**Pneumatic rotary swing actuator, small size**

**Who needs it and why**
- Builders of assembly and handling machines need to swing a small gripper or fixture between two set angles, often at the end of a robot arm.
- We sell through dealers. They stock the plain unit and must be able to add end-position sensing later with hand tools.

**Volume and price**
- 3,000 plain units and 3,000 with the switch unit a year.
- Middle of the market: cost matters, but leaks and early wear matter more.

**Performance**
- Swing 180°, each end adjustable by ±5°.
- Torque 0.11 N m at 0.5 MPa and 0.18 N m at 0.7 MPa.
- Fastest swing: 90° in 0.07 s.
- Filtered air at 0.2 to 0.7 MPa, through the customer's five-port valve and meter-out speed controllers. Proof pressure 1.05 MPa.
- The output carries 20 N (2 kg) radially, 15 N of thrust toward the body, 10 N away from it, and 0.3 N m of tilting moment.
- End stops take 0.005 J a stroke. Heavier swings get the customer's own absorber.

**Size and mass**
- Cross-section within 42 x 42 mm; 54 mm high over the angle adjusters.
- Length at most 70 mm plain, 90 mm with the switch unit.
- At most 180 g plain, 200 g with the switch unit.

**Must fit**
- Host: two M4 bolts through the sides, 28 mm apart, or M4 bolts at the ends on a 31 mm square, centred in a bore of 36 mm (front) or 36.8 mm (rear).
- Tooling: four M3 screws on a 28 mm circle, 35 mm register, 19.5 mm recess, 3 mm dowel.
- Air: two M3 ports on one face.
- Sensing: two of the customer's reed switches, each held by a flat tab 0.8 to 1.6 mm thick, set anywhere in the swing.

# The design

Positions are in mm along the shaft from the square body's front face, positive toward the table.

**What the brief loads**

Three cases govern: starting at low pressure, where seal drag counts most; the stop blow; and proof pressure. If the parts give about 0.04 mm, 0.005 J means 2 × 0.005 J / 0.038 mm = 260 N on a stop. I use that estimate throughout; it needs a test.

**1. One vane in a round chamber**

- A rack and pinion with a 4 mm pitch radius needs 13.3 mm of stroke for 190°. Teeth over that length, two 6 mm pistons, the stroke again and two 3 mm caps make 45 mm, over the 42 allowed.
- Two vanes double the torque, but need two dividers, and each vane then has less than 180° to move in.
- One vane leaves the full swing and drives the shaft directly, without gear play.

The chamber is 18 bore, 8.8 hub and 11 long. It sweeps 11 × (9² − 4.4²)/2 = 339 mm³ a radian, which gives 0.17 N m at 0.5 MPa and 0.24 at 0.7. I estimate seal drag at 0.03 N m running and 0.06 at breakaway.

**2. Split the chamber across its middle**

The square body holds one half and the rear body the other, so both are bored from an open end. The rear body's spigot seats metal to metal, with 0.1 left open at the outer joint face. No air can then pass behind the vane's lip at the seam. An O-ring round the spigot, squeezed 25%, seals the joint to the outside.

At proof pressure the joint sees at most 1.05 × π/4 × 22.5² = 418 N, or 139 N on each of three M2.5 screws.

**3. Seal square corners with moulded rubber**

- NBR is vulcanised round the vane's edge and through a hole in the paddle. Its 0.25 crest is squeezed 0.2 in a rubber height of 1.5, or 13%. A broad lip would drag more, and at 0.2 MPa there are only 0.068 N m to spend.
- A glass-filled PBT divider stands between the ports with a rubber frame round it. At proof pressure it takes 1.05 × 4.6 × 11 = 53 N, half on each 2.4 pin.
- The shaft's O-rings run on 5.5 necks in 8.2 pockets, squeezed 10%.

**4. Stop the load at the table, not through the shaft**

Stops inside the chamber could not be adjusted and would hammer the divider. A separate stop arm on the shaft would send the blow's 260 N × 7.2 mm = 1.9 N m through the shaft clamp. So the table is screwed to the stop lever itself, and the clamp passes little more than the vane's 0.24 N m.

- The lever's hardened lug meets two M4 x 25 set screws, 14.4 apart. From the 180° setting, 250° of turn inward or 378° outward moves an end by 5°.
- The lever is C45. A bar with two M2.5 screws clamps it on the shaft's flat. At 0.4 N m each screw pulls about 800 N, so the flat resists 1,600 N × 1.48 mm = 2.4 N m.
- The bar sees 800 × 3.0 / (5 × 3.5²/6) = 235 MPa.

**5. One large bearing in front, one small behind**

A 6802 (15 x 24 x 5) carries the lever and table. An MR84 (4 x 8 x 3) steadies the shaft 37.8 behind it, and the shaft floats there endwise.

- The radial 20 N at the table face, with 0.3 N m added, puts 34 N on the front bearing and 14 N on the rear.
- The stop blow is worse: 260 × 14.2/37.8 = 98 N on the rear bearing, against about 140 N static.
- With the table's 14 N added, that bends the shaft at the lever's edge: 112 × 27.1 / 12.1 mm³ = 250 MPa, reversing. Fretting can about double its effect, to 500. Hardened 420 stainless has an endurance limit near 550 MPa, too close for an estimated blow. If the test shows more than 260 N, the shaft must be thicker.

**6. Choke the ports**

Each M3 port ends in a 0.4 hole. Choked air passes about 0.126 mm² × 200 m/s × 0.8 = 20 cm³/s, which caps the vane near 59 rad/s. The brief's 90° in 0.07 s is a mean of 22 rad/s. A larger hole would raise the end speed if a speed controller is left open.

**7. Make every plain unit ready for switches**

The shaft stands out of every rear body, with a flat on it, and three notches there have M2.5 threads. A dealer adds a magnet lever, a housing with three screws, and a cover. The housing's slot runs round the tube, so a holder on its own can clamp anywhere from 47° before one end of the swing to 47° past the other. Its inner block is 3.4 wide and 2.2 thick; at 4.4 and 2.8, two holders would stop 46° apart instead of 33°. A strap rocks onto the switch's tab, which allows for 0.8 to 1.6 of thickness.

**8. Fit the host's pattern**

The 31 square with 4.5 holes leaves 1.25 of wall in a 38 body. The side bolt holes cross in the corners, so the host uses one direction at a time. The table is 35.4 across, with a scale on its rim marked every 2°.

**How the pieces are made**

- *Square body, rear body, table:* 6061, turned, milled and anodised. The square body starts as an extrusion that already has its corner chamfers and side reliefs. Chamber and bearing seat in the rear body are turned in one chucking, so they run true.
- *Vane shaft:* turned and milled, hardened, ground and polished where seals run.
- *Rubber pieces:* moulded in NBR; no stock ring fits the vane or divider.
- *Divider, magnet lever:* PBT-GF30, moulded. *Housing, cover, switch blocks:* ABS, moulded, the deep housing with 0.75° of draft.
- *Stop lever:* turned and milled, its lug induction hardened, then nickel plated.
- *Ring collar, back-up ring:* stamped from strip.
- *Retainer bar, holding blocks:* sawn and drilled.
- *Bought:* bearings, O-rings, screws, nuts, magnet, brass insert.

There is no wiring in the unit. Hoses, speed controllers and switches are the customer's.

**Assembly and service**

1. Press the scraper into the square body.
2. Slide the vane shaft in from the rear with its O-rings, then the divider with its seal, all greased.
3. Fit bearing, back-up ring and joint ring to the rear body; close with three screws.
4. Push on the stop lever with its retainer loose. Add the main bearing, ring collar and table.
5. Swing the table a few times to centre the vane, then tighten the retainer through two holes in the port face. Plug them with the cap.
6. Fit stop bolts and nuts; set the ends.
7. Add the switch unit if ordered.

Retainer, table and button screws carry thread locker. The switch unit comes off without opening the chamber.

**Check against the brief**

| Target | Verdict |
|---|---|
| 180°, ±5° each end | Met: 170° to 190° in all |
| 0.11 and 0.18 N m | To be tested: 0.14 and 0.21 running, but 0.1095 and 0.177 at breakaway, just short. A chamber 12 long instead of 11 would cover it |
| Works from 0.2 MPa | To be tested: 0.068 N m against 0.06 of breakaway drag; the longer chamber would help |
| 90° in 0.07 s | To be tested; the chokes allow it |
| Proof 1.05 MPa | To be tested |
| Table loads | Met: 34 N and the thrust on a front bearing good for over 1 kN, 14 N on the rear one |
| 0.005 J at the stops | To be tested: rear bearing at 98 + 14 = 112 of 140 N, shaft at 500 of 550 MPa |
| 42 x 42, 54 high | Met: 38 x 38, 48.7 with bolts backed out |
| 70 and 90 long | Met: 61.2 and 77.3 |
| 180 and 200 g | To be weighed: the drawn parts work out at about 165 g (bodies 93, table, lever and shaft 41, the rest 31) and 175 g, which should pass |
| Host, tooling and air fits | Met: side holes 28 apart, end holes on 31, spigots of 36 and 36.8; M3 on 28, register 35, recess 19.5, dowel slot 3; two M3 ports |
| Two switches, set anywhere in the swing | Missed in part: each reaches every point of the swing, even at 190°, but the two stay at least 33° apart, and further if the switches are over 6 mm wide; sensing to be tested. Their inner blocks meet there, and the switch blocks outside the tube would meet at 31° anyway. Question for the buyer: is 33° close enough, given that the two ends of the swing lie at least 170° apart? |
| Retrofit with hand tools | Met: a hex key and cross-head drivers of sizes 0 and 1 fit the switch unit's screws |
| Leaks and early wear | Not shown: leakage and seal life need an endurance test, and the buyer's limits for both |
| Cost | Not costed; quotes are needed before release |

**Weak spots still open**

- There is no cushion. With the speed controllers wide open, even the bare table reaches about 0.006 J. That is over the 0.005 allowed, so the chokes must be smaller.
- The first stroke after venting meets no back pressure and may bring 0.03 to 0.07 J. That would overload the rear bearing, so the host needs a soft-start valve or the unit a cushion. The buyer has still to choose.
- The vane seal's mould parts along its crest, so it needs careful deflashing.

design.py (build123d, millimetres) builds the pieces and their assembly, and ends with product, the parts list, where each made piece names the folder of its shop programs. Its other words: bodies: what moves as one, the first standing still; joins: how the copies of a body hold; joints: a tree, each at 0 in the pose drawn; after: joints that move first; stops: copies that meet at the end of a range; order: each copy with the way it comes from, and how far; show: about six seconds of the product at work; stands: false if it is held, hung or bolted down; mounted: what a wall, door or bench holds; carries: the load of its use; yearly: how many are made in a year; spec: the ratings, loads, sizes and flows of such a product; drives: what moves each axis; tools: tool points with their payload. Part 1 of 2:

FILE: design.py
"""Vane-type pneumatic rotary table, size 1, 180 degrees: one unit with the switch housing and one without.

A unit's own frame: z along the shaft toward the table, y toward the port face, origin in the square body's front face.
"""
from math import cos, radians, sin, tan
from typing import NamedTuple

from build123d import *


class Drilled(NamedTuple):
    """A drilled hole: the drill and its full depth, then the thread, its depth, and the chamfer's diameter."""
    d: float
    depth: float
    thread: float = 0
    thread_depth: float = 0
    mouth: float = 0


PITCH = {2: 0.4, 2.5: 0.45, 3: 0.5, 4: 0.7}  # ISO 261, coarse
DRILL_POINT = 140
EDGE = 0.3  # edge break and lead-in
DRAFT = 0.75
SLOPE = tan(radians(DRAFT))
MOULD_PLAY = 0.15  # on the diameter of a moulded slip fit

# Standard parts: bore, outside, width, and the inner ring's outside
MAIN_BEARING = (15, 24, 5, 17.9)  # 6802, clamped endwise in H7 and on h6
REAR_BEARING = (4, 8, 3, 5.5)  # MR84
REAR_SEAT_D, REAR_JOURNAL_D = REAR_BEARING[1] - 0.01, REAR_BEARING[0] - 0.005  # pressed into N7, sliding on g5
REAR_FLOAT = 0.05  # the shaft's neck stops on the rear bearing when the stop lever is pushed on
SHAFT_RING = (5.5, 1.5)  # O-ring, bore and cord
JOINT_RING = (20, 1)  # O-ring
MAGNET_D, MAGNET_H = 3, 3
INSERT_D, INSERT_L = 3.5, 4  # brass heat-set insert M2.5
NUT_FLATS, NUT_H = 7, 3.2  # ISO 4032 M4

# Square body
BODY_W, BODY_L, BODY_CORNER = 38, 23, 2
CORNER_BREAK_D = 50  # beyond it the four corners are chamfered at both ends
RELIEF_W, RELIEF_DEPTH = 22, 0.5
RELIEF_SIDES = (0, 180, 270)
PILOT_D, PILOT_H = 36, 3
PAD_D, PAD_H = 36.8, 1
BOSS_D, BOSS_H = 35.4, 7
BEARING_TOP = BOSS_H + 0.2  # proud of the boss, so that the ring collar clamps even an outer ring that is 0.12 under width
BEARING_Z = BEARING_TOP - MAIN_BEARING[2]
JOINT_Z = -BODY_L - PAD_H
MOUNT, MOUNT_PITCH, MOUNT_Z = Drilled(4.5, BODY_W / 2 + 0.3, mouth=4.8), 28, -15  # ISO 273 clearance for M4
CORNER_PITCH = 31
CORNER_FRONT = Drilled(3.3, BODY_L, 4, 8, 4.5)
CORNER_REAR = Drilled(3.3, 8, 4, 5, 4.5)
SIDE_PIN, SIDE_PIN_Z = Drilled(3, 5, mouth=3.4), -4.8  # for a 3 mm dowel, ISO 2338
PORT, PORT_PITCH, PORT_Z = Drilled(2.5, 9.5, 3, 4.5, 3.7), 8.5, -19.5  # air ports, ISO 261 M3 x 0.5
RESTRICTOR_D = 0.4  # from each port into the chamber; it caps the speed onto the stops, and the host's meter-out valves set it lower
BOLT_HOLE, BOLT_PITCH, BOLT_Z, BOLT_L = Drilled(3.3, 17, 4, 15.5, 4.4), 14.4, -9.5, 25
ACCESS_D, CLAMP_PITCH, CLAMP_Z = 4, 9, -2.8  # holes under the cap, in line with the retainer screws
LEVER_ROOM_D, LEVER_ROOM_Z = 22, -12
SCRAPER_D, SCRAPER_H, SCRAPER_HEEL_D = 8, 1.2, 6
SCRAPER_GRIP, SCRAPER_WIPE = 0.15, 0.1  # its squeeze in the seat and on the shaft
NECK_HOLE_D = 6
GLAND_Z = -14  # floor of the front O-ring's pocket
COLLAR_HOLE = Drilled(2.05, 6, 2.5, 4.8, 2.7)
BODY_HOLE = Drilled(2.05, 5.7, 2.5, 4.8)
INDEX_L = 3

# Chamber: 11 x (9 x 9 - 4.4 x 4.4) / 2 = 339 mm3 a radian, or 0.068 N m at 0.2 MPa and 0.17 at 0.5.
# The moulded seals are NBR of 60 Shore A. All seals together, greased, drag 0.03 N m running and 0.06 at breakaway.
CHAMBER_D, CHAMBER_L, CHAMBER_R = 18, 11, 0.8
MOUTH_D, MOUTH_L = 18.6, 1  # each half's lead-in; vane lip and divider seal swell to fill the two at the seam
GLAND_D = 8.2  # the O-rings' pockets, which the rear bearing passes without touching
HUB_D, GLAND_LEAD = 8.8, 0.8  # each pocket's lead-in opens to the hub's diameter, wider than the O-ring
SPIGOT_D, SPIGOT_H, SPIGOT_PLAY = 20, 1.5, 0.04
CHAMBER_Z = JOINT_Z + SPIGOT_H
JOINT_GAP = 0.1  # the bodies seat on the spigot's end, so that no air passes behind the vane's lip along the seam
JOINT_GROOVE_D, JOINT_GROOVE_H = 22.5, 0.75 - JOINT_GAP

# Rear body
REAR_D, REAR_L = 31.5, 13
REAR_BOSS_D, REAR_BOSS_H, SHAFT_HOLE_D = 9, 1.5, 4.5
REAR_CIRCLE, NOTCH_DEPTH = 26, 3
SCREW_NOTCH_W, SCREW_ANGLES = 5.5, (90, 210, 330)
LUG_NOTCH_W, LUG_ANGLES = 6, (30, 150, 270)
CLEAR_M2, CLEAR_M25, CLEAR_M3 = 2.2, 2.7, 3.2  # ISO 273, fine
LUG_HOLE = Drilled(2.05, REAR_L - NOTCH_DEPTH, 2.5, 6.5)
REAR_SEAT_Z = -34.6  # the rear bearing's shoulder
REAR_RELIEF_D, REAR_RELIEF_H = 6.6, 0.4  # clears its inner ring
BACKUP_D, BACKUP_BORE, BACKUP_T = 8, 5.8, 0.5
BACKUP_Z = REAR_SEAT_Z + REAR_BEARING[2]

# Vane shaft and its rubber, from the chamber's middle. The rated blow on a stop, 260 N, bends the shaft to and fro:
# 220 MPa at the lever's clamp and 165 at the neck's taper, or 435 and 245 with fretting and notch, against an endurance limit of 550.
SHAFT_D, SHAFT_PLAY = 5, 0.02  # the front end, and its play in the stop lever's reamed hole
SHAFT_FRONT, SHAFT_REAR = 25.5, 22.2
REAR_CHAMFER = 0.4
TIP_D, TIP_L = 3, 1.7  # the front tip's cone lifts the loose retainer onto the flat
NECK_D, NECK_FRONT = 5.5, 8.8  # the O-rings run on the necks, which reach past the pockets' floors
NECK_TAPER_L, NECK_FILLET = 1, 0.4
NECK_REAR = CHAMBER_Z - BACKUP_Z - REAR_FLOAT
COLLAR_D, COLLAR_END = 7, 6.7  # carries the rubber band, and keeps the O-ring off it
HUB_END, BAND_CREST, BAND_NOSE = 5.3, 5.8, 0.4  # the band is flush with the hub, and its crest beds 0.1 into the pocket's lead-in
FLAT_AT, FRONT_FLAT_L, REAR_FLAT_AT, REAR_FLAT_L, FLAT_RUNOUT = 2, 9, 1.5, 4.5, 1.5
PADDLE_T, PADDLE_L, PADDLE_R, PADDLE_ROOT_R = 2, 8.4, 7.7, 3
ANCHOR_D, ANCHOR_R, LOBE_D = 1.4, 6.2, 2.4  # the rubber runs through a hole in the paddle, under a lobe on each side
VANE_T, VANE_GAP, VANE_LAP = 3.6, 0.4, 0.8
LIP_T, CREST_W, LIP_SQUEEZE = 1, 0.25, 0.2  # a wedge, squeezed by 13% of the rubber's height

# Divider and its seal
DIVIDER_PLAY, DIVIDER_HUB_GAP, DIVIDER_ROOT_W, DIVIDER_LAND_W = 0.2, 0.25, 2.8, 5.6
WING_W, WING_FROM, WING_TO, WING_BACK = 8.6, 5.7, 6.6, 7.7  # the wings stop short of the bore, so that air passes
DIVIDER_PIN_D, DIVIDER_PIN_H, DIVIDER_PIN_R = 2.4, 1.6, (CHAMBER_D + HUB_D) / 4  # 27 N and 23 MPa in each at proof pressure
DIVIDER_HOLE = Drilled(2.5, 1.8)
FRAME_W, FRAME_T, GROOVE_W, EYE_D, EYE_POCKET_D = 1.2, 1.2, 1.9, 3.8, 4.4
FRAME_SQUEEZE, FRAME_HUG = 0.15, 0.05  # against the chamber and against the groove's floor: 17% together
FRAME_SPAN, FRAME_L = (CHAMBER_D - HUB_D) / 2 + 2 * FRAME_SQUEEZE, CHAMBER_L + 2 * FRAME_SQUEEZE
GROOVE_DEPTH = FRAME_T - FRAME_HUG  # from the seal's outside; the two long grooves are milled, so that no flash crosses them

# Stop lever and retainer, in the unit's frame
LEVER_D, LEVER_TOP, LEVER_BOTTOM = 19, 1.5, -6
SHOULDER_D, LEVER_FACE = 17.4, 5.3
KEY_ANGLE, KEY_AT, KEY_H, KEY_PLAY = 225, 5.7, 1.5, 0.03  # a tongue on the table and a flat on the lever clock the two
LUG_W, LUG_ROOT, LUG_END, LUG_FILLET = 8, 3.5, -11.5, 0.5
CLAMP_GAP, CLAMP_ROOM = 0.3, 0.3
RETAINER_L, RETAINER_W, RETAINER_T = 15, 5, 3.5  # bright bar; 235 MPa with its screws at 0.4 N m
CLAMP_HOLE = Drilled(2.05, 5.8, 2.5, 5)
HUB_HOLE = Drilled(2.5, 5.9, 3, 5.1, 3.2)
RING_D, RING_BORE, RING_T = 32.8, 22, 1  # ring collar

# Table, in the unit's frame
TABLE_D, TABLE_BACK, TABLE_FACE = 35.4, 7.5, 16.5
REGISTER_D, REGISTER_H = 35, 3.2
RECESS_D, RECESS_DEPTH = 19.5, 2
WELL_D, WELL_Z, HUB_CIRCLE = 17, 11, 9.5
SKIRT_BORE, SKIRT_Z, TABLE_HUB_D = 33.6, 10, 21
TABLE_FOOT = LEVER_FACE + 0.3  # short of the lever, so that the table screws clamp the inner ring
TABLE_CIRCLE, TABLE_ACCESS_D = 28, 5
TABLE_HOLE = Drilled(2.5, TABLE_FACE - SKIRT_Z, 3, TABLE_FACE - SKIRT_Z, 3.5)
PIN_SLOT_W, PIN_SLOT_L, PIN_SLOT_DEPTH, PIN_SLOT_ANGLE = 3, 3.5, 5, 200  # radial, for a 3 mm dowel, ISO 2338
SCALE_SPAN, SCALE_STEP, SCALE_MAJOR = 100, 2, 10  # degrees
MINOR_TICK, MAJOR_TICK, ZERO_TICK = (1.7, 0.08), (2.1, 0.12), (2.5, 0.12)  # length and depth

# Rubber cap
CAP_L, CAP_W, CAP_T, CAP_R = 13.6, 5.2, 0.8, 1.8
PLUG_D, PLUG_H, PLUG_BORE, BARB_D, BARB_AT = 4.2, 3.2, 2.2, 4.6, 2

# Switch housing, from its flange's front face; its cable guard lies along x
HOUSING_GAP, GUARD_ANGLE = 0.1, -30
HOUSING_Z = JOINT_Z - REAR_L - HOUSING_GAP
FLANGE_T, WALL = 3.3, 1.5
HOUSING_LUG_W, HOUSING_LUG_H = 5.7, NOTCH_DEPTH + HOUSING_GAP
TUBE_D, TUBE_BORE, HOUSING_L = 18.5, 16, 20
SLOT_Z, SLOT_W = -17.1, 2.4
GUARD_W, GUARD_IN, GUARD_OUT, GUARD_L, GUARD_ROOT_W = 9.6, 13, 14.5, 12.5, 5
POST_D, POST_R, POST_L, POST_PILOT = 4.4, 6.2, 6, 1.6  # takes the cover's screw
COVER_T, COVER_SPIGOT_H = 2, 0.5  # its locating rim

# Magnet lever, from its front face
MAGNET_LEVER_Z, MAGNET_HUB_D, MAGNET_HUB_L = -39, 9, 2 * INSERT_D
MAGNET_ARM_W, MAGNET_ARM_L, MAGNET_R = 5, 9, 4.9
MAGNET_ANGLE = GUARD_ANGLE + 180  # opposite the post in mid swing, so that a holder reaches 47 degrees past either end
SET_SCREW_D, SET_SCREW_L, SET_SCREW_Z = 2.5, 6, -MAGNET_HUB_L / 2
SET_BOSS_W, SET_BOSS_END, SET_BOSS_R = 2 * INSERT_D, 7, 1  # holds the insert in which the set screw pulls

# Switch holders, from the slot's middle; y is radial
HOLDER_ANGLES = (228, 276)
HOLDER_TO_POST, HOLDER_TO_HOLDER = 38, 33  # degrees that keep the inner blocks clear of the post and each other
NUT_BLOCK_W, NUT_BLOCK_L, NUT_BLOCK_FOOT = 3.4, 4.4, 5.8  # slim round the tube, so that the holders close up; long enough to span the slot
SWITCH_BLOCK_W, SWITCH_BLOCK_TOP, HEEL_L, CRADLE_L, CRADLE_TOP = 5, 11.2, 5.6, 7.7, 10.2
STRAP_T, STRAP_HEEL, STRAP_TOE, TOE_L = 2, -2.4, 6.2, 1.6
TOE_GAP, STRAP_HOLE_D = 0.3, 2.4  # the strap rocks onto the tab of a D-97 type reed switch, taken as 0.8 to 1.6 thick

SWING, TRIM, TABLE_ANGLE = 90, 5, 3
BOLT_IN, BOLT_OUT = -250, 378  # degrees of a bolt that move its end of the swing by TRIM
LEFT_PLACE = Location((0, 0, BODY_W / 2), (90, 0, 0))
RIGHT_PLACE = Location((48.4, 24, 0), (0, 0, -1.9)) * LEFT_PLACE
NUT_ANGLES = (2, 35, 26, 18)


def polar(r, angle):
    return r * cos(radians(angle)), r * sin(radians(angle))


def ring_of(circle, angles):
    return [polar(circle / 2, a) for a in angles]


def pair(pitch, z):
    """Two points on the port face, either side of the shaft."""
    return [(side * pitch / 2, BODY_W / 2, z) for side in (-1, 1)]


def mounting_holes(side):
    return [tuple(Vector(p).rotate(Axis.Z, side - 90)) for p in pair(MOUNT_PITCH, MOUNT_Z)]


def facing(points, normal):
    """Places at these points, with z along the face's outward normal."""
    return [Plane(p, z_dir=normal).location for p in points]


SQUARE, DIAGONAL = (0, 90, 180, 270), (45, 135, 225, 315)
PLAIN_CORNERS = [(s * CORNER_PITCH / 2, s * CORNER_PITCH / 2) for s in (1, -1)]
TAPPED_CORNERS = [(-x, y) for x, y in PLAIN_CORNERS]
MAGNET_AT = polar(MAGNET_R, MAGNET_ANGLE)
KEY = Rot(Z=KEY_ANGLE) * Pos(X=KEY_AT)
TICKS = [(90 + a, *(ZERO_TICK if a == 0 else MINOR_TICK if a % SCALE_MAJOR else MAJOR_TICK))
         for a in range(-SCALE_SPAN, SCALE_SPAN + 1, SCALE_STEP)]


def half_section(points, rounded=(), radius=CHAMBER_R):
    """A sketch to revolve about z, from (radius, z) corners; those named are rounded."""
    with BuildSketch(Plane.XZ) as sketch:
        with BuildLine():
            Polyline(*points, close=True)
        make_face()
        for corner in rounded:
            fillet(sketch.vertices().sort_by_distance(corner)[0], radius)
    return sketch.sketch


def cutter(hole):
    """What a drilled hole takes away, below z = 0."""
    r, top = hole.d / 2, (hole.thread or hole.d) / 2
    points = [(0, 0), (hole.mouth / 2, 0), (top, top - hole.mouth / 2)] if hole.mouth else [(0, 0), (top, 0)]
    if hole.thread:
        points += [(top, -hole.thread_depth), (r, -hole.thread_depth)]
    if hole.depth > hole.thread_depth:
        points += [(r, -hole.depth)]
    with BuildPart() as tool:
        revolve(half_section([*points, (0, -hole.depth - r / tan(radians(DRILL_POINT / 2)))]), Axis.Z)
    return tool.part


def tick(radius, z, length, depth):
    """A vee groove along z, on a rim at +x."""
    with BuildPart() as groove:
        with BuildSketch(Plane.XY.offset(z)):
            Polygon((radius - depth, 0), (radius + depth, -2 * depth), (radius + depth, 2 * depth), align=None)
        extrude(amount=length)
    return groove.part


# Turned outlines as (radius, z), each from the face where the cut starts
BOSS_OUTLINE = [(BOSS_D / 2 - EDGE, BOSS_H), (BOSS_D / 2, BOSS_H - EDGE), (BOSS_D / 2, PILOT_H + EDGE), (PILOT_D / 2, PILOT_H), (PILOT_D / 2, 0)]
PAD_OUTLINE = [(PAD_D / 2 - 0.2, JOINT_Z), (PAD_D / 2, JOINT_Z + 0.2), (PAD_D / 2, -BODY_L)]
FRONT_BREAK = [(CORNER_BREAK_D / 2, 0), (CORNER_BREAK_D / 2 + 1, -1)]
REAR_BREAK = [(r, -BODY_L - z) for r, z in FRONT_BREAK]
FRONT_BORE = [(MAIN_BEARING[1] / 2 + EDGE, BOSS_H), (MAIN_BEARING[1] / 2, BOSS_H - EDGE), (MAIN_BEARING[1] / 2, BEARING_Z),
              (LEVER_ROOM_D / 2, BEARING_Z), (LEVER_ROOM_D / 2, LEVER_ROOM_Z)]
SCRAPER_SEAT = [(SCRAPER_D / 2 + EDGE, LEVER_ROOM_Z), (SCRAPER_D / 2, LEVER_ROOM_Z - EDGE),
                (SCRAPER_D / 2, LEVER_ROOM_Z - SCRAPER_H), (NECK_HOLE_D / 2, LEVER_ROOM_Z - SCRAPER_H)]
CHAMBER_FRONT = CHAMBER_Z + CHAMBER_L / 2
FRONT_CHAMBER = [(JOINT_GROOVE_D / 2, JOINT_Z), (JOINT_GROOVE_D / 2, JOINT_Z + JOINT_GROOVE_H), (SPIGOT_D / 2, JOINT_Z + JOINT_GROOVE_H),
                 (SPIGOT_D / 2, CHAMBER_Z), (MOUTH_D / 2, CHAMBER_Z), (CHAMBER_D / 2, CHAMBER_Z + MOUTH_L), (CHAMBER_D / 2, CHAMBER_FRONT)]
FRONT_GLAND = [(HUB_D / 2, CHAMBER_FRONT), (GLAND_D / 2, CHAMBER_FRONT + GLAND_LEAD), (GLAND_D / 2, GLAND_Z), (NECK_HOLE_D / 2, GLAND_Z)]

CHAMBER_REAR = CHAMBER_Z - CHAMBER_L / 2 - JOINT_Z
REAR_SEAT, REAR_SEAT_MOUTH = REAR_SEAT_Z - JOINT_Z, BACKUP_Z - JOINT_Z
SPIGOT_R = (SPIGOT_D - SPIGOT_PLAY) / 2
REAR_OUTLINE = [(SPIGOT_R - 0.15, SPIGOT_H), (SPIGOT_R, SPIGOT_H - EDGE), (SPIGOT_R, -JOINT_GAP),
                (REAR_D / 2 - 0.15, -JOINT_GAP), (REAR_D / 2, -JOINT_GAP - 0.15)]
REAR_END = [(REAR_BOSS_D / 2 - EDGE, -REAR_L - REAR_BOSS_H), (REAR_BOSS_D / 2, EDGE - REAR_L - REAR_BOSS_H), (REAR_BOSS_D / 2, -REAR_L),
            (REAR_D / 2 - 0.2, -REAR_L), (REAR_D / 2, 0.2 - REAR_L)]
REAR_CHAMBER = [(MOUTH_D / 2, SPIGOT_H), (CHAMBER_D / 2, SPIGOT_H - MOUTH_L), (CHAMBER_D / 2, CHAMBER_REAR)]
REAR_GLAND = [(HUB_D / 2, CHAMBER_REAR), (GLAND_D / 2, CHAMBER_REAR - GLAND_LEAD), (GLAND_D / 2, REAR_SEAT_MOUTH),
              (REAR_SEAT_D / 2, REAR_SEAT_MOUTH - EDGE), (REAR_SEAT_D / 2, REAR_SEAT),
              (REAR_RELIEF_D / 2, REAR_SEAT), (REAR_RELIEF_D / 2, REAR_SEAT - REAR_RELIEF_H), (SHAFT_HOLE_D / 2, REAR_SEAT - REAR_RELIEF_H)]

LEVER_OUTLINE = [(MAIN_BEARING[0] / 2 - EDGE, LEVER_FACE), (MAIN_BEARING[0] / 2, LEVER_FACE - EDGE), (MAIN_BEARING[0] / 2, BEARING_Z),
                 (SHOULDER_D / 2, BEARING_Z), (SHOULDER_D / 2, LEVER_TOP), (LEVER_D / 2 - EDGE, LEVER_TOP), (LEVER_D / 2, LEVER_TOP - EDGE),
                 (LEVER_D / 2, LUG_END)]

TABLE_RIM = [(REGISTER_D / 2 - 0.4, TABLE_FACE), (REGISTER_D / 2, TABLE_FACE - 0.4), (REGISTER_D / 2, TABLE_FACE - REGISTER_H),
             (TABLE_D / 2, TABLE_FACE - REGISTER_H - 0.2), (TABLE_D / 2, TABLE_BACK)]
RECESS_Z = TABLE_FACE - RECESS_DEPTH
TABLE_RECESS = [(RECESS_D / 2 + EDGE, TABLE_FACE), (RECESS_D / 2, TABLE_FACE - EDGE), (RECESS_D / 2, RECESS_Z),
                (WELL_D / 2 + EDGE, RECESS_Z), (WELL_D / 2, RECESS_Z - EDGE), (WELL_D / 2, WELL_Z)]
KEY_R = MAIN_BEARING[0] / 2 - EDGE
TABLE_HUB = [(KEY_R, TABLE_FOOT), (MAIN_BEARING[0] / 2, TABLE_FOOT + EDGE), (MAIN_BEARING[0] / 2, BEARING_TOP),
             (SHOULDER_D / 2, BEARING_TOP), (SHOULDER_D / 2, TABLE_BACK)]

FRONT_JOURNAL_D = SHAFT_D - SHAFT_PLAY
FRONT_JOURNAL = [(TIP_D / 2, SHAFT_FRONT), (FRONT_JOURNAL_D / 2, SHAFT_FRONT - TIP_L), (FRONT_JOURNAL_D / 2, NECK_FRONT + NECK_TAPER_L),
                 (NECK_D / 2, NECK_FRONT)]
REAR_JOURNAL = [(REAR_JOURNAL_D / 2 - REAR_CHAMFER, SHAFT_REAR), (REAR_JOURNAL_D / 2, SHAFT_REAR - REAR_CHAMFER), (REAR_JOURNAL_D / 2, NECK_REAR),
                (NECK_D / 2 - EDGE, NECK_REAR), (NECK_D / 2, NECK_REAR - EDGE)]
SHAFT_COLLAR = [(NECK_D / 2, COLLAR_END), (COLLAR_D / 2, COLLAR_END), (COLLAR_D / 2, HUB_END), (HUB_D / 2, HUB_END)]
FLATS = ((1, FLAT_AT, SHAFT_FRONT, FRONT_FLAT_L), (-1, REAR_FLAT_AT, SHAFT_REAR, REAR_FLAT_L))


def rearward(outline):
    return [(r, -z) for r, z in outline]


def body_profile():
    """The square body's extruded section."""
    with BuildSketch() as section:
        Rectangle(BODY_W, BODY_W)
        chamfer(section.vertices(), BODY_CORNER)
        with Locations(*[Location(polar(BODY_W / 2, a), a) for a in RELIEF_SIDES]):
            Rectangle(2 * RELIEF_DEPTH, RELIEF_W, mode=Mode.SUBTRACT)
    return section.sketch


def make_square_body():
    up = (0, 1, 0)
    with BuildPart() as body:
        extrude(body_profile(), amount=-BODY_L)
        revolve(half_section([(0, 0), *FRONT_BREAK, *REAR_BREAK[::-1], (0, -BODY_L)]), Axis.Z, mode=Mode.INTERSECT)
        revolve(half_section([(0, BOSS_H), *BOSS_OUTLINE, *PAD_OUTLINE[::-1], (0, JOINT_Z)]), Axis.Z)
        # Bearing seat, lever room and scraper seat from the front; O-ring pocket, chamber and spigot seat from the rear
        bore = [(0, BOSS_H), *FRONT_BORE, *SCRAPER_SEAT, *FRONT_GLAND[::-1], *FRONT_CHAMBER[::-1], (0, JOINT_Z)]
        revolve(half_section(bore, [FRONT_CHAMBER[-1]]), Axis.Z, mode=Mode.SUBTRACT)
        # Mounting holes
        for side in SQUARE:
            with Locations(*facing(mounting_holes(side), (*polar(1, side), 0))):
                add(cutter(MOUNT), mode=Mode.SUBTRACT)
        with Locations(*PLAIN_CORNERS):
            add(cutter(MOUNT._replace(depth=BODY_L + 1)), mode=Mode.SUBTRACT)
        with Locations(*TAPPED_CORNERS):
            add(cutter(CORNER_FRONT), mode=Mode.SUBTRACT)
        with Locations(*facing([(*p, -BODY_L) for p in TAPPED_CORNERS], (0, 0, -1))):
            add(cutter(CORNER_REAR), mode=Mode.SUBTRACT)
        for side in RELIEF_SIDES:
            with Locations(*facing([(*polar(BODY_W / 2 - RELIEF_DEPTH, side), SIDE_PIN_Z)], (*polar(1, side), 0))):
                add(cutter(SIDE_PIN), mode=Mode.SUBTRACT)
        # Port face
        with Locations(*facing(pair(PORT_PITCH, PORT_Z), up)):
            add(cutter(PORT), mode=Mode.SUBTRACT)
            Hole(RESTRICTOR_D / 2, BODY_W / 2)
        with Locations(*facing(pair(BOLT_PITCH, BOLT_Z), up)):
            add(cutter(BOLT_HOLE), mode=Mode.SUBTRACT)
        with Locations(*facing(pair(CLAMP_PITCH, CLAMP_Z), up)):
            CounterSinkHole(ACCESS_D / 2, ACCESS_D / 2 + EDGE, BODY_W / 2, 90)
        # Threads for the ring collar and the rear body, and the divider's pin hole
        with Locations(*[(*p, BOSS_H) for p in ring_of(TABLE_CIRCLE, DIAGONAL)]):
            add(cutter(COLLAR_HOLE), mode=Mode.SUBTRACT)
        with Locations(*facing([(*p, JOINT_Z) for p in ring_of(REAR_CIRCLE, SCREW_ANGLES)], (0, 0, -1))):
            add(cutter(BODY_HOLE), mode=Mode.SUBTRACT)
        with Locations(*facing([(0, DIVIDER_PIN_R, CHAMBER_FRONT)], (0, 0, -1))):
            add(cutter(DIVIDER_HOLE), mode=Mode.SUBTRACT)
        add(tick(BOSS_D / 2, BOSS_H - INDEX_L, INDEX_L, ZERO_TICK[1]), rotation=(0, 0, 90), mode=Mode.SUBTRACT)
    return body.part


def notches(width, angles):
    """Radial slots, round about the screw circle and open at the rim."""
    with BuildSketch() as sketch:
        for angle in angles:
            with Locations(polar(REAR_CIRCLE / 2 + width / 2, angle)):
                SlotCenterToCenter(width, width, rotation=angle)
    return sketch.sketch


def make_rear_body():
    """Origin in the joint face."""
    floor = NOTCH_DEPTH - REAR_L
    with BuildPart() as body:
        outline = [*REAR_OUTLINE, *REAR_END[::-1], (SHAFT_HOLE_D / 2, -REAR_L - REAR_BOSS_H), *REAR_GLAND[::-1], *REAR_CHAMBER[::-1]]
        revolve(half_section(outline, [REAR_CHAMBER[-1]]), Axis.Z)
        with BuildSketch(Plane.XY.offset(floor)):
            add(notches(SCREW_NOTCH_W, SCREW_ANGLES))
            add(notches(LUG_NOTCH_W, LUG_ANGLES))
        extrude(amount=-NOTCH_DEPTH, mode=Mode.SUBTRACT)
        with Locations(*ring_of(REAR_CIRCLE, SCREW_ANGLES)):
            Hole(CLEAR_M25 / 2)
        with Locations(*facing([(*p, floor) for p in ring_of(REAR_CIRCLE, LUG_ANGLES)], (0, 0, -1))):
            add(cutter(LUG_HOLE), mode=Mode.SUBTRACT)
        with Locations((0, DIVIDER_PIN_R, CHAMBER_REAR)):
            add(cutter(DIVIDER_HOLE), mode=Mode.SUBTRACT)
    return body.part


def make_vane_shaft():
    """Origin in the chamber's middle; the vane points to -y."""
    outline = [(0, SHAFT_FRONT), *FRONT_JOURNAL, *SHAFT_COLLAR, *rearward(REAR_JOURNAL + SHAFT_COLLAR)[::-1], (0, -SHAFT_REAR)]
    with BuildPart() as shaft:
        revolve(half_section(outline, [(NECK_D / 2, end * COLLAR_END) for end in (-1, 1)], NECK_FILLET), Axis.Z)
        with BuildSketch():
            Circle(PADDLE_R)
            Rectangle(PADDLE_T, CHAMBER_D, align=(Align.CENTER, Align.MAX), mode=Mode.INTERSECT)
        extrude(amount=PADDLE_L / 2, both=True)
        fillet(shaft.edges().filter_by(Axis.Z).filter_by_position(Axis.Y, -HUB_D / 2, -1), PADDLE_ROOT_R)
        with Locations(*facing([(PADDLE_T / 2, -ANCHOR_R, 0)], (1, 0, 0))):
            Hole(ANCHOR_D / 2)
        # Flats for the stop lever and the magnet lever, each running out in a radius
        with BuildSketch(Plane.YZ):
            for end, at, tip, length in FLATS:
                with Locations((end * (at + FLAT_RUNOUT), end * tip)):
                    SlotCenterToCenter(2 * length, 2 * FLAT_RUNOUT, rotation=90)
        extrude(amount=SHAFT_D, both=True, mode=Mode.SUBTRACT)
    return shaft.part


def chamber_section(plane, inner, beyond):
    """The chamber's outline in a radial plane, from the inner radius outward, and so far beyond its walls."""
    wall, end = CHAMBER_D / 2 + beyond, CHAMBER_L / 2 + beyond
    half = [(inner, end), (wall, end), (wall, MOUTH_L)]
    with BuildSketch(plane) as outline:
        Polygon(*rearward(half), (MOUTH_D / 2 + beyond, 0), *half[::-1], align=None)
        fillet([outline.vertices().sort_by_distance((wall, z))[0] for z in (-end, end)], CHAMBER_R + beyond)
    return outline.sketch


def make_vane_seal():
    """Rubber round the vane's edge, through its hole and round both ends of the hub, drawn unsqueezed."""
    flank = [(VANE_T / 2, -VANE_GAP), (LIP_T / 2, -VANE_GAP), (CREST_W / 2, LIP_SQUEEZE)]
    sections = [chamber_section(Plane((x, 0, 0), (0, -1, 0), (-1, 0, 0)), NECK_D / 2, beyond)
                for x, beyond in flank + [(-x, beyond) for x, beyond in flank[::-1]]]
    band = [(COLLAR_D / 2, HUB_END), (HUB_D / 2, HUB_END), (HUB_D / 2, BAND_CREST),
            (HUB_D / 2 - BAND_NOSE, BAND_CREST + BAND_NOSE), (COLLAR_D / 2, BAND_CREST + BAND_NOSE)]
    with BuildPart() as seal:
        loft(sections, ruled=True)
        with BuildSketch(Plane.YZ):
            Rectangle(2 * (PADDLE_R - VANE_LAP), PADDLE_L - 2 * VANE_LAP)
            with Locations((-ANCHOR_R - LOBE_D / 2, 0)):
                SlotCenterToCenter(LOBE_D, LOBE_D, mode=Mode.SUBTRACT)
        extrude(amount=VANE_T, both=True, mode=Mode.SUBTRACT)
        for outline in (band, rearward(band)):
            revolve(half_section(outline), Axis.Z)
        add(make_vane_shaft(), mode=Mode.SUBTRACT)
    return seal.part


def seal_frame(width, thick, eye, stock=0):
    """The divider seal's shape: a frame in the radial plane, with an eye round each pin. Stock thins its long sides from within."""
    with BuildPart() as frame:
        extrude(chamber_section(Plane.YZ, HUB_D / 2 - FRAME_SQUEEZE, FRAME_SQUEEZE), amount=width / 2, both=True)
        with Locations((0, DIVIDER_PIN_R)):
            Box(2 * width, FRAME_SPAN - 2 * (thick - stock), FRAME_L - 2 * thick, mode=Mode.SUBTRACT)
        with Locations(*[(0, DIVIDER_PIN_R, end * (FRAME_L - thick) / 2) for end in (-1, 1)]):
            Cylinder(eye / 2, thick)
            Cylinder(DIVIDER_PIN_D / 2, thick, mode=Mode.SUBTRACT)
    return frame.part


def make_divider_seal():
    """The side that the hub slides on is narrowed to a crest; drawn unsqueezed."""
    with BuildPart() as seal:
        add(seal_frame(FRAME_W, FRAME_T, EYE_D))
        chamfer(seal.edges().filter_by(Axis.Z).group_by(Axis.Y)[0], (FRAME_W - CREST_W) / 2)
    return seal.part


def make_divider(stock=0):
    """Origin in the chamber's middle; drafted both ways from there. As moulded, it has stock on the long grooves' floors and flanks."""
    inner, outer, half = HUB_D / 2 + DIVIDER_HUB_GAP, CHAMBER_D / 2 - DIVIDER_PLAY, CHAMBER_L / 2 - DIVIDER_PLAY
    lean = half * SLOPE
    flank = [(DIVIDER_ROOT_W / 2, inner - 0.8), (WING_W / 2, WING_FROM), (WING_W / 2, WING_TO),
             (DIVIDER_LAND_W / 2, WING_BACK), (DIVIDER_LAND_W / 2, outer + 1)]
    with BuildPart() as divider:
        with BuildSketch():
            Polygon(*flank, *[(-x, y) for x, y in flank[::-1]], align=None)
        extrude(amount=half)
        draft(divider.faces().filter_by(Axis.Z, reverse=True), Plane.XY, DRAFT)
        corner = (outer - lean, half)
        revolve(half_section([(inner, 0), (outer, 0), corner, (inner + lean, half)], [corner]), Axis.Z, mode=Mode.INTERSECT)
        with Locations((0, DIVIDER_PIN_R, 0)):
            Cylinder(DIVIDER_PIN_D / 2, half + DIVIDER_PIN_H, align=(Align.CENTER, Align.CENTER, Align.MIN))
        chamfer(divider.edges().sort_by(Axis.Z)[-1], EDGE)
        mirror(about=Plane.XY)
        add(seal_frame(GROOVE_W - 2 * stock, GROOVE_DEPTH, EYE_POCKET_D, stock), mode=Mode.SUBTRACT)
    return divider.part


def make_back_up_ring():
    with BuildPart() as ring:
        with BuildSketch():
            Circle(BACKUP_D / 2)
            Circle(BACKUP_BORE / 2, mode=Mode.SUBTRACT)
        extrude(amount=BACKUP_T)
    return ring.part


def make_scraper():
    """Stands on its seat's floor, with the lip toward the lever; drawn unsqueezed."""
    outer, lip, heel = SCRAPER_D / 2 + SCRAPER_GRIP, SHAFT_D / 2 - SCRAPER_WIPE, SCRAPER_HEEL_D / 2
    with BuildPart() as scraper:
        revolve(half_section([(heel, 0), (outer - EDGE, 0), (outer, EDGE), (outer, SCRAPER_H), (lip, SCRAPER_H), (lip, SCRAPER_H - CREST_W)]), Axis.Z)
    return scraper.part


def make_stop_lever():
    """The lug points to -y, like the vane; the retainer lies opposite."""
    clamp_face = FLAT_AT - CLAMP_GAP
    with BuildPart() as lever:
        bore = [(SHAFT_D / 2, LUG_END), (SHAFT_D / 2, LEVER_FACE)]
        revolve(half_section([*LEVER_OUTLINE, *bore]), Axis.Z)
        with BuildSketch(Plane.XY.offset(LUG_END)):
            Circle(LEVER_D)
            with Locations((0, -LUG_ROOT)):
                Rectangle(LUG_W, LEVER_D / 2, align=(Align.CENTER, Align.MAX), mode=Mode.SUBTRACT)
        extrude(amount=LEVER_BOTTOM - LUG_END, mode=Mode.SUBTRACT)
        fillet(lever.edges().filter_by(GeomType.LINE).filter_by(Plane.XY).group_by(Axis.Z)[1], LUG_FILLET)
        with Locations(*facing([(0, 0, LEVER_BOTTOM)], (0, 0, -1))):
            add(cutter(Drilled(SHAFT_D, 1, mouth=SHAFT_D + 2 * EDGE)), mode=Mode.SUBTRACT)
        with BuildSketch(Plane.YZ):
            with Locations((clamp_face, CLAMP_Z + RETAINER_W / 2 + CLAMP_ROOM)):
                RectangleRounded(LEVER_D, LEVER_D, LUG_FILLET, align=(Align.MIN, Align.MAX))
        extrude(amount=LEVER_D, both=True, mode=Mode.SUBTRACT)
        with Locations(*facing([(x, clamp_face, z) for x, _, z in pair(CLAMP_PITCH, CLAMP_Z)], (0, 1, 0))):
            add(cutter(CLAMP_HOLE), mode=Mode.SUBTRACT)
        with Locations(*[(*p, LEVER_FACE) for p in ring_of(HUB_CIRCLE, SQUARE)]):
            add(cutter(HUB_HOLE), mode=Mode.SUBTRACT)
        # Flat for the table's tongue, with a lead-in
        with BuildSketch(KEY * Pos(Z=LEVER_FACE) * Plane.XZ.location):
            Polygon((-EDGE, 0), (0, -EDGE), (0, -KEY_H), (KEY_AT, -KEY_H), (KEY_AT, 0), align=None)
        extrude(amount=LEVER_D / 2, both=True, mode=Mode.SUBTRACT)
    return lever.part


def make_lever_retainer():
    with BuildPart() as bar:
        with BuildSketch():
            Rectangle(RETAINER_L, RETAINER_W)
            with GridLocations(CLAMP_PITCH, 0, 2, 1):
                Circle(CLEAR_M25 / 2, mode=Mode.SUBTRACT)
        extrude(amount=RETAINER_T)
    return bar.part


def make_ring_collar():
    with BuildPart() as ring:
        with BuildSketch():
            Circle(RING_D / 2)
            Circle(RING_BORE / 2, mode=Mode.SUBTRACT)
            with Locations(*ring_of(TABLE_CIRCLE, DIAGONAL)):
                Circle(CLEAR_M25 / 2, mode=Mode.SUBTRACT)
        extrude(amount=RING_T)
    return ring.part


def make_table():
    skirt = [(SKIRT_BORE / 2, TABLE_BACK), (SKIRT_BORE / 2, SKIRT_Z), (TABLE_HUB_D / 2, SKIRT_Z), (TABLE_HUB_D / 2, TABLE_BACK)]
    with BuildPart() as table:
        revolve(half_section([(0, WELL_Z), *TABLE_RECESS[::-1], *TABLE_RIM, *skirt, *TABLE_HUB[::-1], (0, TABLE_FOOT)]), Axis.Z)
        with Locations((0, 0, TABLE_FACE)):
            with Locations(*ring_of(TABLE_CIRCLE, DIAGONAL)):
                CounterSinkHole(TABLE_ACCESS_D / 2, TABLE_ACCESS_D / 2 + 0.15, counter_sink_angle=90)
            with Locations(*ring_of(TABLE_CIRCLE, SQUARE)):
                add(cutter(TABLE_HOLE), mode=Mode.SUBTRACT)
            with Locations(*ring_of(HUB_CIRCLE, SQUARE)):
                Hole(CLEAR_M3 / 2)
        with BuildSketch(Plane.XY.offset(TABLE_FACE)):
            with Locations(polar(TABLE_CIRCLE / 2, PIN_SLOT_ANGLE)):
                SlotOverall(PIN_SLOT_L, PIN_SLOT_W, rotation=PIN_SLOT_ANGLE)
        extrude(amount=-PIN_SLOT_DEPTH, mode=Mode.SUBTRACT)
        # Tongue that lies against the stop lever's flat
        with BuildSketch(Plane.XY.offset(TABLE_FOOT)):
            Circle(KEY_R)
            with Locations(KEY * Pos(X=KEY_PLAY)):
                Rectangle(KEY_R, 2 * KEY_R, align=(Align.MIN, Align.CENTER), mode=Mode.INTERSECT)
        extrude(amount=-KEY_H)
        add([tick(TABLE_D / 2, TABLE_BACK, length, depth).rotate(Axis.Z, angle) for angle, length, depth in TICKS], mode=Mode.SUBTRACT)
    return table.part


def make_cap():
    """Lies on z = 0; its hollow, barbed plugs are drawn unsqueezed."""
    stem, barb = PLUG_D / 2, BARB_D / 2
    with BuildPart() as plug:
        revolve(half_section([(PLUG_BORE / 2, 0), (stem, 0), (stem, EDGE - BARB_AT), (barb, -BARB_AT), (barb, -BARB_AT - EDGE),
                              (stem - EDGE, -PLUG_H), (PLUG_BORE / 2, -PLUG_H)]), Axis.Z)
    with BuildPart() as cap:
        with BuildSketch():
            RectangleRounded(CAP_L, CAP_W, CAP_R)
        extrude(amount=CAP_T)
        fillet(cap.edges().group_by(Axis.Z)[-1], EDGE)
        with GridLocations(CLAMP_PITCH, 0, 2, 1):
            add(plug.part)
    return cap.part


HOUSING_LUGS = [angle - GUARD_ANGLE for angle in LUG_ANGLES]
FRONT_CORE = [(TUBE_BORE / 2 + (HOUSING_L - POST_L) * SLOPE, 0), (TUBE_BORE / 2, POST_L - HOUSING_L)]
REAR_CORE = [FRONT_CORE[1], (TUBE_BORE / 2 + POST_L * SLOPE, -HOUSING_L)]


def make_switch_housing():
    """The mould parts in the guard's plane, so flange, slot and guard are drafted along y."""
    rim, fall = REAR_D / 2, REAR_D * SLOPE
    with BuildPart() as housing:
        # Flange, with lugs that stand in the rear body's notches, and a pocket for each screw head
        with BuildSketch():
            Circle(rim)
            Circle(TUBE_D / 2 - EDGE, mode=Mode.SUBTRACT)
        extrude(amount=-FLANGE_T - 1)
        with BuildSketch():
            add(notches(HOUSING_LUG_W, HOUSING_LUGS))
            Circle(rim, mode=Mode.INTERSECT)
        extrude(amount=HOUSING_LUG_H)
        with BuildSketch(Plane.YZ):
            Polygon((0, -FLANGE_T), (-REAR_D, fall - FLANGE_T), (0, -HOUSING_L), (REAR_D, fall - FLANGE_T), align=None)
        extrude(amount=REAR_D, both=True, mode=Mode.SUBTRACT)
        with BuildSketch(Plane.XY.offset(-WALL)):
            add(notches(HOUSING_LUG_W, HOUSING_LUGS))
        extrude(amount=-FLANGE_T, mode=Mode.SUBTRACT)
        with Locations(*ring_of(REAR_CIRCLE, HOUSING_LUGS)):
            Hole(CLEAR_M25 / 2)
        # Tube, and the slot in which the switch holders slide
        revolve(half_section([(TUBE_D / 2, -HOUSING_L), (TUBE_D / 2, 0), *FRONT_CORE, REAR_CORE[1]]), Axis.Z)
        with BuildSketch(Plane.YZ):
            edge = [(REAR_D, SLOT_W / 2 + fall), (0, SLOT_W / 2), (-REAR_D, SLOT_W / 2 + fall)]
            Polygon(*[(side * y, SLOT_Z + side * z) for side in (1, -1) for y, z in edge], align=None)
        extrude(amount=REAR_D, both=True, mode=Mode.SUBTRACT)
        # Cable guard: an outer plate and a flared end plate, on a web that bridges the slot
        root, end = TUBE_BORE / 2 + EDGE, -HOUSING_L
        with BuildSketch(Plane.XY.offset(end)):
            with Locations((root, 0)):
                Rectangle(GUARD_OUT - EDGE - root, WALL, align=(Align.MIN, Align.CENTER))
        extrude(amount=HOUSING_L - WALL)
        with BuildSketch(Plane.XZ):
            Polygon((0, end - 1), (GUARD_OUT, end - 1), (GUARD_OUT, end + GUARD_L), (GUARD_IN, end + GUARD_L),
                    (GUARD_IN, end + WALL), (root - 1, end + WALL), align=None)
        plates = extrude(amount=GUARD_W / 2, both=True, taper=DRAFT, mode=Mode.PRIVATE)
        with BuildSketch(Plane.XY.offset(end)):
            edge = [(root, -GUARD_ROOT_W / 2), (GUARD_IN - EDGE, -GUARD_W / 2), (rim, -GUARD_W)]
            Polygon(*edge, *[(x, -y) for x, y in edge[::-1]], align=None)
        add(plates & extrude(amount=HOUSING_L, mode=Mode.PRIVATE))
        # Post for the cover's screw
        with BuildSketch(Plane.XY.offset(-HOUSING_L)):
            with Locations((POST_R + POST_D / 2, 0)):
                SlotCenterToCenter(POST_D, POST_D)
            Circle(TUBE_D / 2 - EDGE, mode=Mode.INTERSECT)
            with Locations((POST_R, 0)):
                Circle(POST_PILOT / 2, mode=Mode.SUBTRACT)
        extrude(amount=POST_L)
    return housing.part


def make_end_cover():
    """Bears on z = 0; its locating rim is open at the housing's post."""
    with BuildPart() as cover:
        Cylinder(TUBE_D / 2, COVER_T, align=(Align.CENTER, Align.CENTER, Align.MAX))
        fillet(cover.edges().sort_by(Axis.Z)[0], 0.4)
        chamfer(cover.edges().sort_by(Axis.Z)[-1], 0.15)
        with BuildSketch():
            Circle((TUBE_BORE - MOULD_PLAY) / 2)
            Circle(TUBE_BORE / 2 - 1.2, mode=Mode.SUBTRACT)
            Rectangle(TUBE_D, POST_D + 0.4, align=(Align.MIN, Align.CENTER), mode=Mode.SUBTRACT)
        extrude(amount=COVER_SPIGOT_H)
        with Locations((POST_R, 0)):
            Hole(CLEAR_M2 / 2)
    return cover.part


def make_magnet_lever():
    """A hub with the magnet's arm, and a boss for the set screw's insert over the shaft's flat."""
    with BuildPart() as lever:
        with BuildSketch():
            RectangleRounded(SET_BOSS_W, SET_BOSS_END, SET_BOSS_R, align=(Align.CENTER, Align.MAX))
        extrude(amount=MAGNET_HUB_L, dir=(0, 0, -1), taper=DRAFT)
        for at, d, length in (((0, 0), MAGNET_HUB_D, MAGNET_HUB_L), (MAGNET_AT, MAGNET_ARM_W, MAGNET_ARM_L)):
            with BuildSketch():
                with Locations(at):
                    Circle(d / 2)
            extrude(amount=length, dir=(0, 0, -1), taper=DRAFT)
        Hole((REAR_BEARING[0] + MOULD_PLAY) / 2)
        # The magnet's pocket, and a core from the other end that keeps the wall even
        with Locations((*MAGNET_AT, -MAGNET_ARM_L)):
            Cylinder((MAGNET_D + MOULD_PLAY) / 2, MAGNET_H, align=(Align.CENTER, Align.CENTER, Align.MIN), mode=Mode.SUBTRACT)
        with Locations(MAGNET_AT):
            Hole(MAGNET_D / 2, MAGNET_ARM_L - MAGNET_H - WALL)
        with BuildSketch(Plane.XZ):
            with Locations((0, SET_SCREW_Z)):
                Circle(INSERT_D / 2)
        extrude(amount=MAGNET_HUB_D, mode=Mode.SUBTRACT)
    return lever.part


def make_inner_holding_block():
    """The nut that bears on the tube's bore, either side of the slot."""
    with BuildPart() as block:
        with BuildSketch():
            Circle(TUBE_BORE / 2)
            with Locations((0, NUT_BLOCK_FOOT)):
                Rectangle(NUT_BLOCK_W, TUBE_BORE, align=(Align.CENTER, Align.MIN), mode=Mode.INTERSECT)
        extrude(amount=NUT_BLOCK_L / 2, both=True)
        with Locations(*facing([(0, TUBE_BORE / 2, 0)], (0, 1, 0))):
            Hole(2 / 2)
    return block.part


def make_switch_block():
    """A saddle on the tube: a heel under the screw, and a cradle for the switch."""
    with BuildPart() as block:
        for top, length in ((SWITCH_BLOCK_TOP, HEEL_L), (CRADLE_TOP, HEEL_L + CRADLE_L)):
            with BuildSketch(Plane.XY.offset(-HEEL_L / 2)):
                Rectangle(SWITCH_BLOCK_W, top, align=(Align.CENTER, Align.MIN))
                Circle(TUBE_D / 2, mode=Mode.SUBTRACT)
            extrude(amount=length)
        with Locations(*facing([(0, SWITCH_BLOCK_TOP, 0)], (0, 1, 0))):
            Hole(CLEAR_M2 / 2)
    return block.part


def make_outer_holding_block():
    """A strap that lies on y = 0. A switch's tab lifts its toe, so that it stands on its heel's edge and the screw presses it on the tab."""
    toe = CRADLE_TOP + TOE_GAP - SWITCH_BLOCK_TOP
    with BuildPart() as strap:
        with BuildSketch(Plane.YZ):
            Polygon((0, STRAP_HEEL), (STRAP_T, STRAP_HEEL), (STRAP_T, STRAP_TOE), (toe, STRAP_TOE),
                    (toe, STRAP_TOE - TOE_L), (0, STRAP_TOE - TOE_L), align=None)
        extrude(amount=SWITCH_BLOCK_W / 2, both=True)
        with Locations(*facing([(0, STRAP_T, 0)], (0, 1, 0))):
            Hole(STRAP_HOLE_D / 2)
    return strap.part


def make_screw(d, length, head_d, head_h, crown, socket=0):
    """A headed screw with a rounded crown, and a hexagon socket or else a cross recess."""
    with BuildPart() as screw:
        Cylinder(head_d / 2, head_h, align=(Align.CENTER, Align.CENTER, Align.MIN))
        fillet(screw.edges().sort_by(Axis.Z)[-1], crown)
        Cylinder(d / 2, length, align=(Align.CENTER, Align.CENTER, Align.MAX))
        chamfer(screw.edges().sort_by(Axis.Z)[0], 0.12 * d)
        with BuildSketch(Plane.XY.offset(head_h)):
            if socket:
                RegularPolygon(socket / 2, 6, major_radius=False)
            else:
                Rectangle(d, d / 4)
                Rectangle(d / 4, d)
        extrude(amount=-0.55 * head_h, mode=Mode.SUBTRACT)
    return screw.part


def make_set_screw(d, length):
    with BuildPart() as screw:
        Cylinder(d / 2, length, align=(Align.CENTER, Align.CENTER, Align.MAX))
        chamfer(screw.edges().filter_by(GeomType.CIRCLE), 0.12 * d)
        with BuildSketch():
            RegularPolygon(d / 4, 6, major_radius=False)
        extrude(amount=-d / 2, mode=Mode.SUBTRACT)
        Cone(0, d / 3, d / 3, align=(Align.CENTER, Align.CENTER, Align.MAX), mode=Mode.SUBTRACT)
    return screw.part


def make_lock_nut():
    flats = NUT_FLATS / 2
    with BuildPart() as nut:
        with BuildSketch():
            RegularPolygon(flats, 6, major_radius=False)
        extrude(amount=NUT_H)
        revolve(half_section([(2, 0), (flats, 0), (flats + 1, 0.6), (flats + 1, NUT_H - 0.6), (flats, NUT_H),
                              (2.3, NUT_H), (2, NUT_H - EDGE)]), Axis.Z, mode=Mode.INTERSECT)
    return nut.part


def make_bearing_ring(bore, outside, width):
    with BuildPart() as ring:
        with BuildSketch():
            Circle(outside / 2)
            Circle(bore / 2, mode=Mode.SUBTRACT)
        extrude(amount=width)
        chamfer(ring.edges().filter_by(GeomType.CIRCLE), width / 20)
    return ring.part


def make_bearing(bore, outside, width, race):
    return make_bearing_ring(bore, race, width), make_bearing_ring(race + 0.1, outside, width)


def make_o_ring(bore, cord):
    with BuildPart() as ring:
        Torus((bore + cord) / 2, cord / 2)
    return ring.part


def make_insert():
    with BuildPart() as insert:
        Cylinder(INSERT_D / 2, INSERT_L, align=(Align.CENTER, Align.CENTER, Align.MAX))
        Hole(SET_SCREW_D / 2)
    return insert.part


def make_magnet():
    with BuildPart() as magnet:
        Cylinder(MAGNET_D / 2, MAGNET_H, align=(Align.CENTER, Align.CENTER, Align.MIN))
    return magnet.part

UNITS = (LEFT_PLACE, RIGHT_PLACE)
ROTORS = [unit * Rot(Z=TABLE_ANGLE) for unit in UNITS]
HOUSING = LEFT_PLACE * Location((0, 0, HOUSING_Z), GUARD_ANGLE)
HOLDERS = [LEFT_PLACE * Location((0, 0, HOUSING_Z + SLOT_Z), angle - 90) for angle in HOLDER_ANGLES]
UPWARD, DOWNWARD, REARWARD = Rot(X=-90), Rot(X=90), Rot(X=180)
BOLT_SEATS = [unit * Pos(p) * UPWARD for unit in UNITS for p in pair(BOLT_PITCH, BOLT_Z)]

if __name__ == "__main__":
    square_body, rear_body, table = make_square_body(), make_rear_body(), make_table()
    vane_shaft, vane_seal, divider, divider_seal = make_vane_shaft(), make_vane_seal(), make_divider(), make_divider_seal()
    stop_lever, retainer, ring_collar = make_stop_lever(), make_lever_retainer(), make_ring_collar()
    back_up_ring, scraper, cap = make_back_up_ring(), make_scraper(), make_cap()
    inner_block, switch_block, outer_block = make_inner_holding_block(), make_switch_block(), make_outer_holding_block()
    main_inner, main_outer = make_bearing(*MAIN_BEARING)
    rear_inner, rear_outer = make_bearing(*REAR_BEARING)
    shaft_ring, joint_ring = make_o_ring(*SHAFT_RING), make_o_ring(*JOINT_RING)
    body_screw = make_screw(2.5, 14, 4.5, 2.5, 0.25, socket=2)
    retainer_screw = make_screw(2.5, 8, 4.5, 2.5, 0.25, socket=2)
    table_screw = make_screw(3, 10, 5.5, 3, 0.3, socket=2.5)
    button_screw = make_screw(2.5, 5, 4.7, 1.4, 1.2, socket=1.5)
    housing_screw, holder_screw = make_screw(2.5, 10, 5, 2.1, 1.1), make_screw(2, 8, 4, 1.6, 0.8)
    bolt, nut = make_set_screw(4, BOLT_L), make_lock_nut()
    ring_stations = ((GLAND_Z + CHAMBER_Z + COLLAR_END) / 2, (BACKUP_Z + BACKUP_T + CHAMBER_Z - COLLAR_END) / 2)
    magnet_lever = ROTORS[0] * Pos(Z=MAGNET_LEVER_Z)

    assembly = Compound(children=[
        *[unit * square_body for unit in UNITS],  # Square body
        *[unit * Pos(Z=JOINT_Z) * rear_body for unit in UNITS],  # Rear body
        *[unit * Pos(*p, JOINT_Z - REAR_L + NOTCH_DEPTH) * REARWARD * body_screw for unit in UNITS for p in ring_of(REAR_CIRCLE, SCREW_ANGLES)],  # Body screw
        *[unit * Pos(Z=JOINT_Z + (JOINT_GROOVE_H - JOINT_GAP) / 2) * joint_ring for unit in UNITS],  # Joint O-ring
        *[unit * Pos(Z=CHAMBER_Z) * divider for unit in UNITS],  # Divider
        *[unit * Pos(Z=CHAMBER_Z) * divider_seal for unit in UNITS],  # Divider seal
        *[rotor * Pos(Z=CHAMBER_Z) * vane_shaft for rotor in ROTORS],  # Vane shaft
        *[rotor * Pos(Z=CHAMBER_Z) * vane_seal for rotor in ROTORS],  # Vane seal
        *[unit * Pos(Z=z) * shaft_ring for unit in UNITS for z in ring_stations],  # Shaft O-ring
        *[unit * Pos(Z=BACKUP_Z) * back_up_ring for unit in UNITS],  # Back-up ring
        *[unit * Pos(Z=REAR_SEAT_Z) * rear_outer for unit in UNITS],  # Rear bearing outer ring
        *[rotor * Pos(Z=REAR_SEAT_Z) * rear_inner for rotor in ROTORS],  # Rear bearing inner ring
        *[unit * Pos(Z=LEVER_ROOM_Z - SCRAPER_H) * scraper for unit in UNITS],  # Scraper
        *[rotor * stop_lever for rotor in ROTORS],  # Stop lever
        *[rotor * Pos(0, FLAT_AT, CLAMP_Z) * UPWARD * retainer for rotor in ROTORS],  # Lever retainer
        *[rotor * Pos(x, FLAT_AT + RETAINER_T, z) * UPWARD * retainer_screw for rotor in ROTORS for x, _, z in pair(CLAMP_PITCH, CLAMP_Z)],  # Retainer screw
        *[unit * Pos(Z=BEARING_Z) * main_outer for unit in UNITS],  # Main bearing outer ring
        *[rotor * Pos(Z=BEARING_Z) * main_inner for rotor in ROTORS],  # Main bearing inner ring
        *[unit * Pos(Z=BEARING_TOP) * ring_collar for unit in UNITS],  # Ring collar
        *[unit * Pos(*p, BEARING_TOP + RING_T) * button_screw for unit in UNITS for p in ring_of(TABLE_CIRCLE, DIAGONAL)],  # Button screw
        *[rotor * table for rotor in ROTORS],  # Table
        *[rotor * Pos(*p, WELL_Z) * table_screw for rotor in ROTORS for p in ring_of(HUB_CIRCLE, SQUARE)],  # Table screw
        *[unit * Pos(0, BODY_W / 2, CLAMP_Z) * UPWARD * cap for unit in UNITS],  # Cap
        *[seat * Pos(Z=LUG_W / 2 + BOLT_L - BODY_W / 2) * bolt for seat in BOLT_SEATS],  # Adjusting bolt
        *[seat * Rot(Z=angle) * nut for seat, angle in zip(BOLT_SEATS, NUT_ANGLES)],  # Lock nut
        HOUSING * make_switch_housing(),  # Switch housing-1
        *[LEFT_PLACE * Pos(*p, HOUSING_Z - WALL) * REARWARD * housing_screw for p in ring_of(REAR_CIRCLE, LUG_ANGLES)],  # Housing screw
        HOUSING * Pos(Z=-HOUSING_L) * make_end_cover(),  # End cover-1
        HOUSING * Pos(POST_R, 0, -HOUSING_L - COVER_T) * REARWARD * make_screw(2, 6, 3.8, 1.66, 0.7),  # Cover screw-1
        magnet_lever * make_magnet_lever(),  # Magnet lever-1
        magnet_lever * Pos(*MAGNET_AT, -MAGNET_ARM_L) * make_magnet(),  # Magnet-1
        magnet_lever * Pos(0, -SET_BOSS_END - SET_SCREW_Z * SLOPE, SET_SCREW_Z) * DOWNWARD * make_insert(),  # Insert-1
        magnet_lever * Pos(0, -REAR_FLAT_AT - SET_SCREW_L, SET_SCREW_Z) * DOWNWARD * make_set_screw(SET_SCREW_D, SET_SCREW_L),  # Set screw-1
        *[holder * inner_block for holder in HOLDERS],  # Inner holding block
        *[holder * switch_block for holder in HOLDERS],  # Switch block
        *[holder * Pos(Y=SWITCH_BLOCK_TOP) * outer_block for holder in HOLDERS],  # Outer holding block
        *[holder * Pos(Y=SWITCH_BLOCK_TOP + STRAP_T) * UPWARD * holder_screw for holder in HOLDERS],  # Holder screw
    ])


def point(place, *at):
    return list((place * Pos(*at)).position)


def way(place, *along):
    return list((place * Pos(*along)).position - place.position)


def copies(name, n, each=1):
    """The copies of a piece in unit n."""
    return [f"{name}-{(n - 1) * each + k + 1}" for k in range(each)]


def rotor_copies(n):
    single = ("Vane shaft", "Vane seal", "Rear bearing inner ring", "Stop lever", "Lever retainer", "Main bearing inner ring", "Table")
    return [f"{name}-{n}" for name in single] + copies("Retainer screw", n, 2) + copies("Table screw", n, 4)


def put(names, side, travel):
    return {"put": names, "from": side, "travel": travel}


def unit_order(n):
    unit, rotor = UNITS[n - 1], ROTORS[n - 1]
    front, rear, top, clamp = way(unit, 0, 0, 1), way(unit, 0, 0, -1), way(unit, 0, 1, 0), way(rotor, 0, 1, 0)
    front_ring, rear_ring = copies("Shaft O-ring", n, 2)
    return [
        put([f"Square body-{n}"], top, 50),
        put([f"Scraper-{n}"], front, 25),
        {"group": f"vane {n}", "steps": [
            {"put": [f"Vane shaft-{n}"]},
            {"put": [f"Vane seal-{n}"], "in_place": "poured"},  # pressed and vulcanised onto the shaft in its mould
            put([front_ring], front, 22),
            put([rear_ring], rear, 20)]},
        put([f"@vane {n}"], rear, 32),
        {"group": f"divider {n}", "steps": [
            {"put": [f"Divider-{n}"]},
            {"put": [f"Divider seal-{n}"], "in_place": "opened"}]},  # an endless frame, stretched over both pins
        put([f"@divider {n}"], rear, 30),  # greased; the band's nose and the chamber's mouth lead its seal in
        {"group": f"rear body {n}", "steps": [
            {"put": [f"Rear body-{n}"]},
            put([f"Rear bearing outer ring-{n}", f"Rear bearing inner ring-{n}"], front, 15),
            put([f"Back-up ring-{n}"], front, 12),
            put([f"Joint O-ring-{n}"], front, 5)]},  # stretched onto the spigot, which carries it into its groove
        put([f"@rear body {n}"], rear, 26),
        put(copies("Body screw", n, 3), rear, 20),
        {"group": f"lever {n}", "steps": [
            {"put": [f"Stop lever-{n}"]},
            put([f"Lever retainer-{n}"], clamp, 12),
            # Only started; tightened through the access holes once the table is on and a few swings have centred the vane
            put(copies("Retainer screw", n, 2), clamp, 16)]},
        put([f"@lever {n}"], front, 22),
        put([f"Main bearing outer ring-{n}", f"Main bearing inner ring-{n}"], front, 10),
        put([f"Ring collar-{n}"], front, 5),
        put(copies("Button screw", n, 4), front, 10),
        put([f"Table-{n}"], front, 10),
        put(copies("Table screw", n, 4), front, 20),
        put([f"Cap-{n}"], top, 6),
        put(copies("Adjusting bolt", n, 2), top, 20),
        put(copies("Lock nut", n, 2), top, 14)]
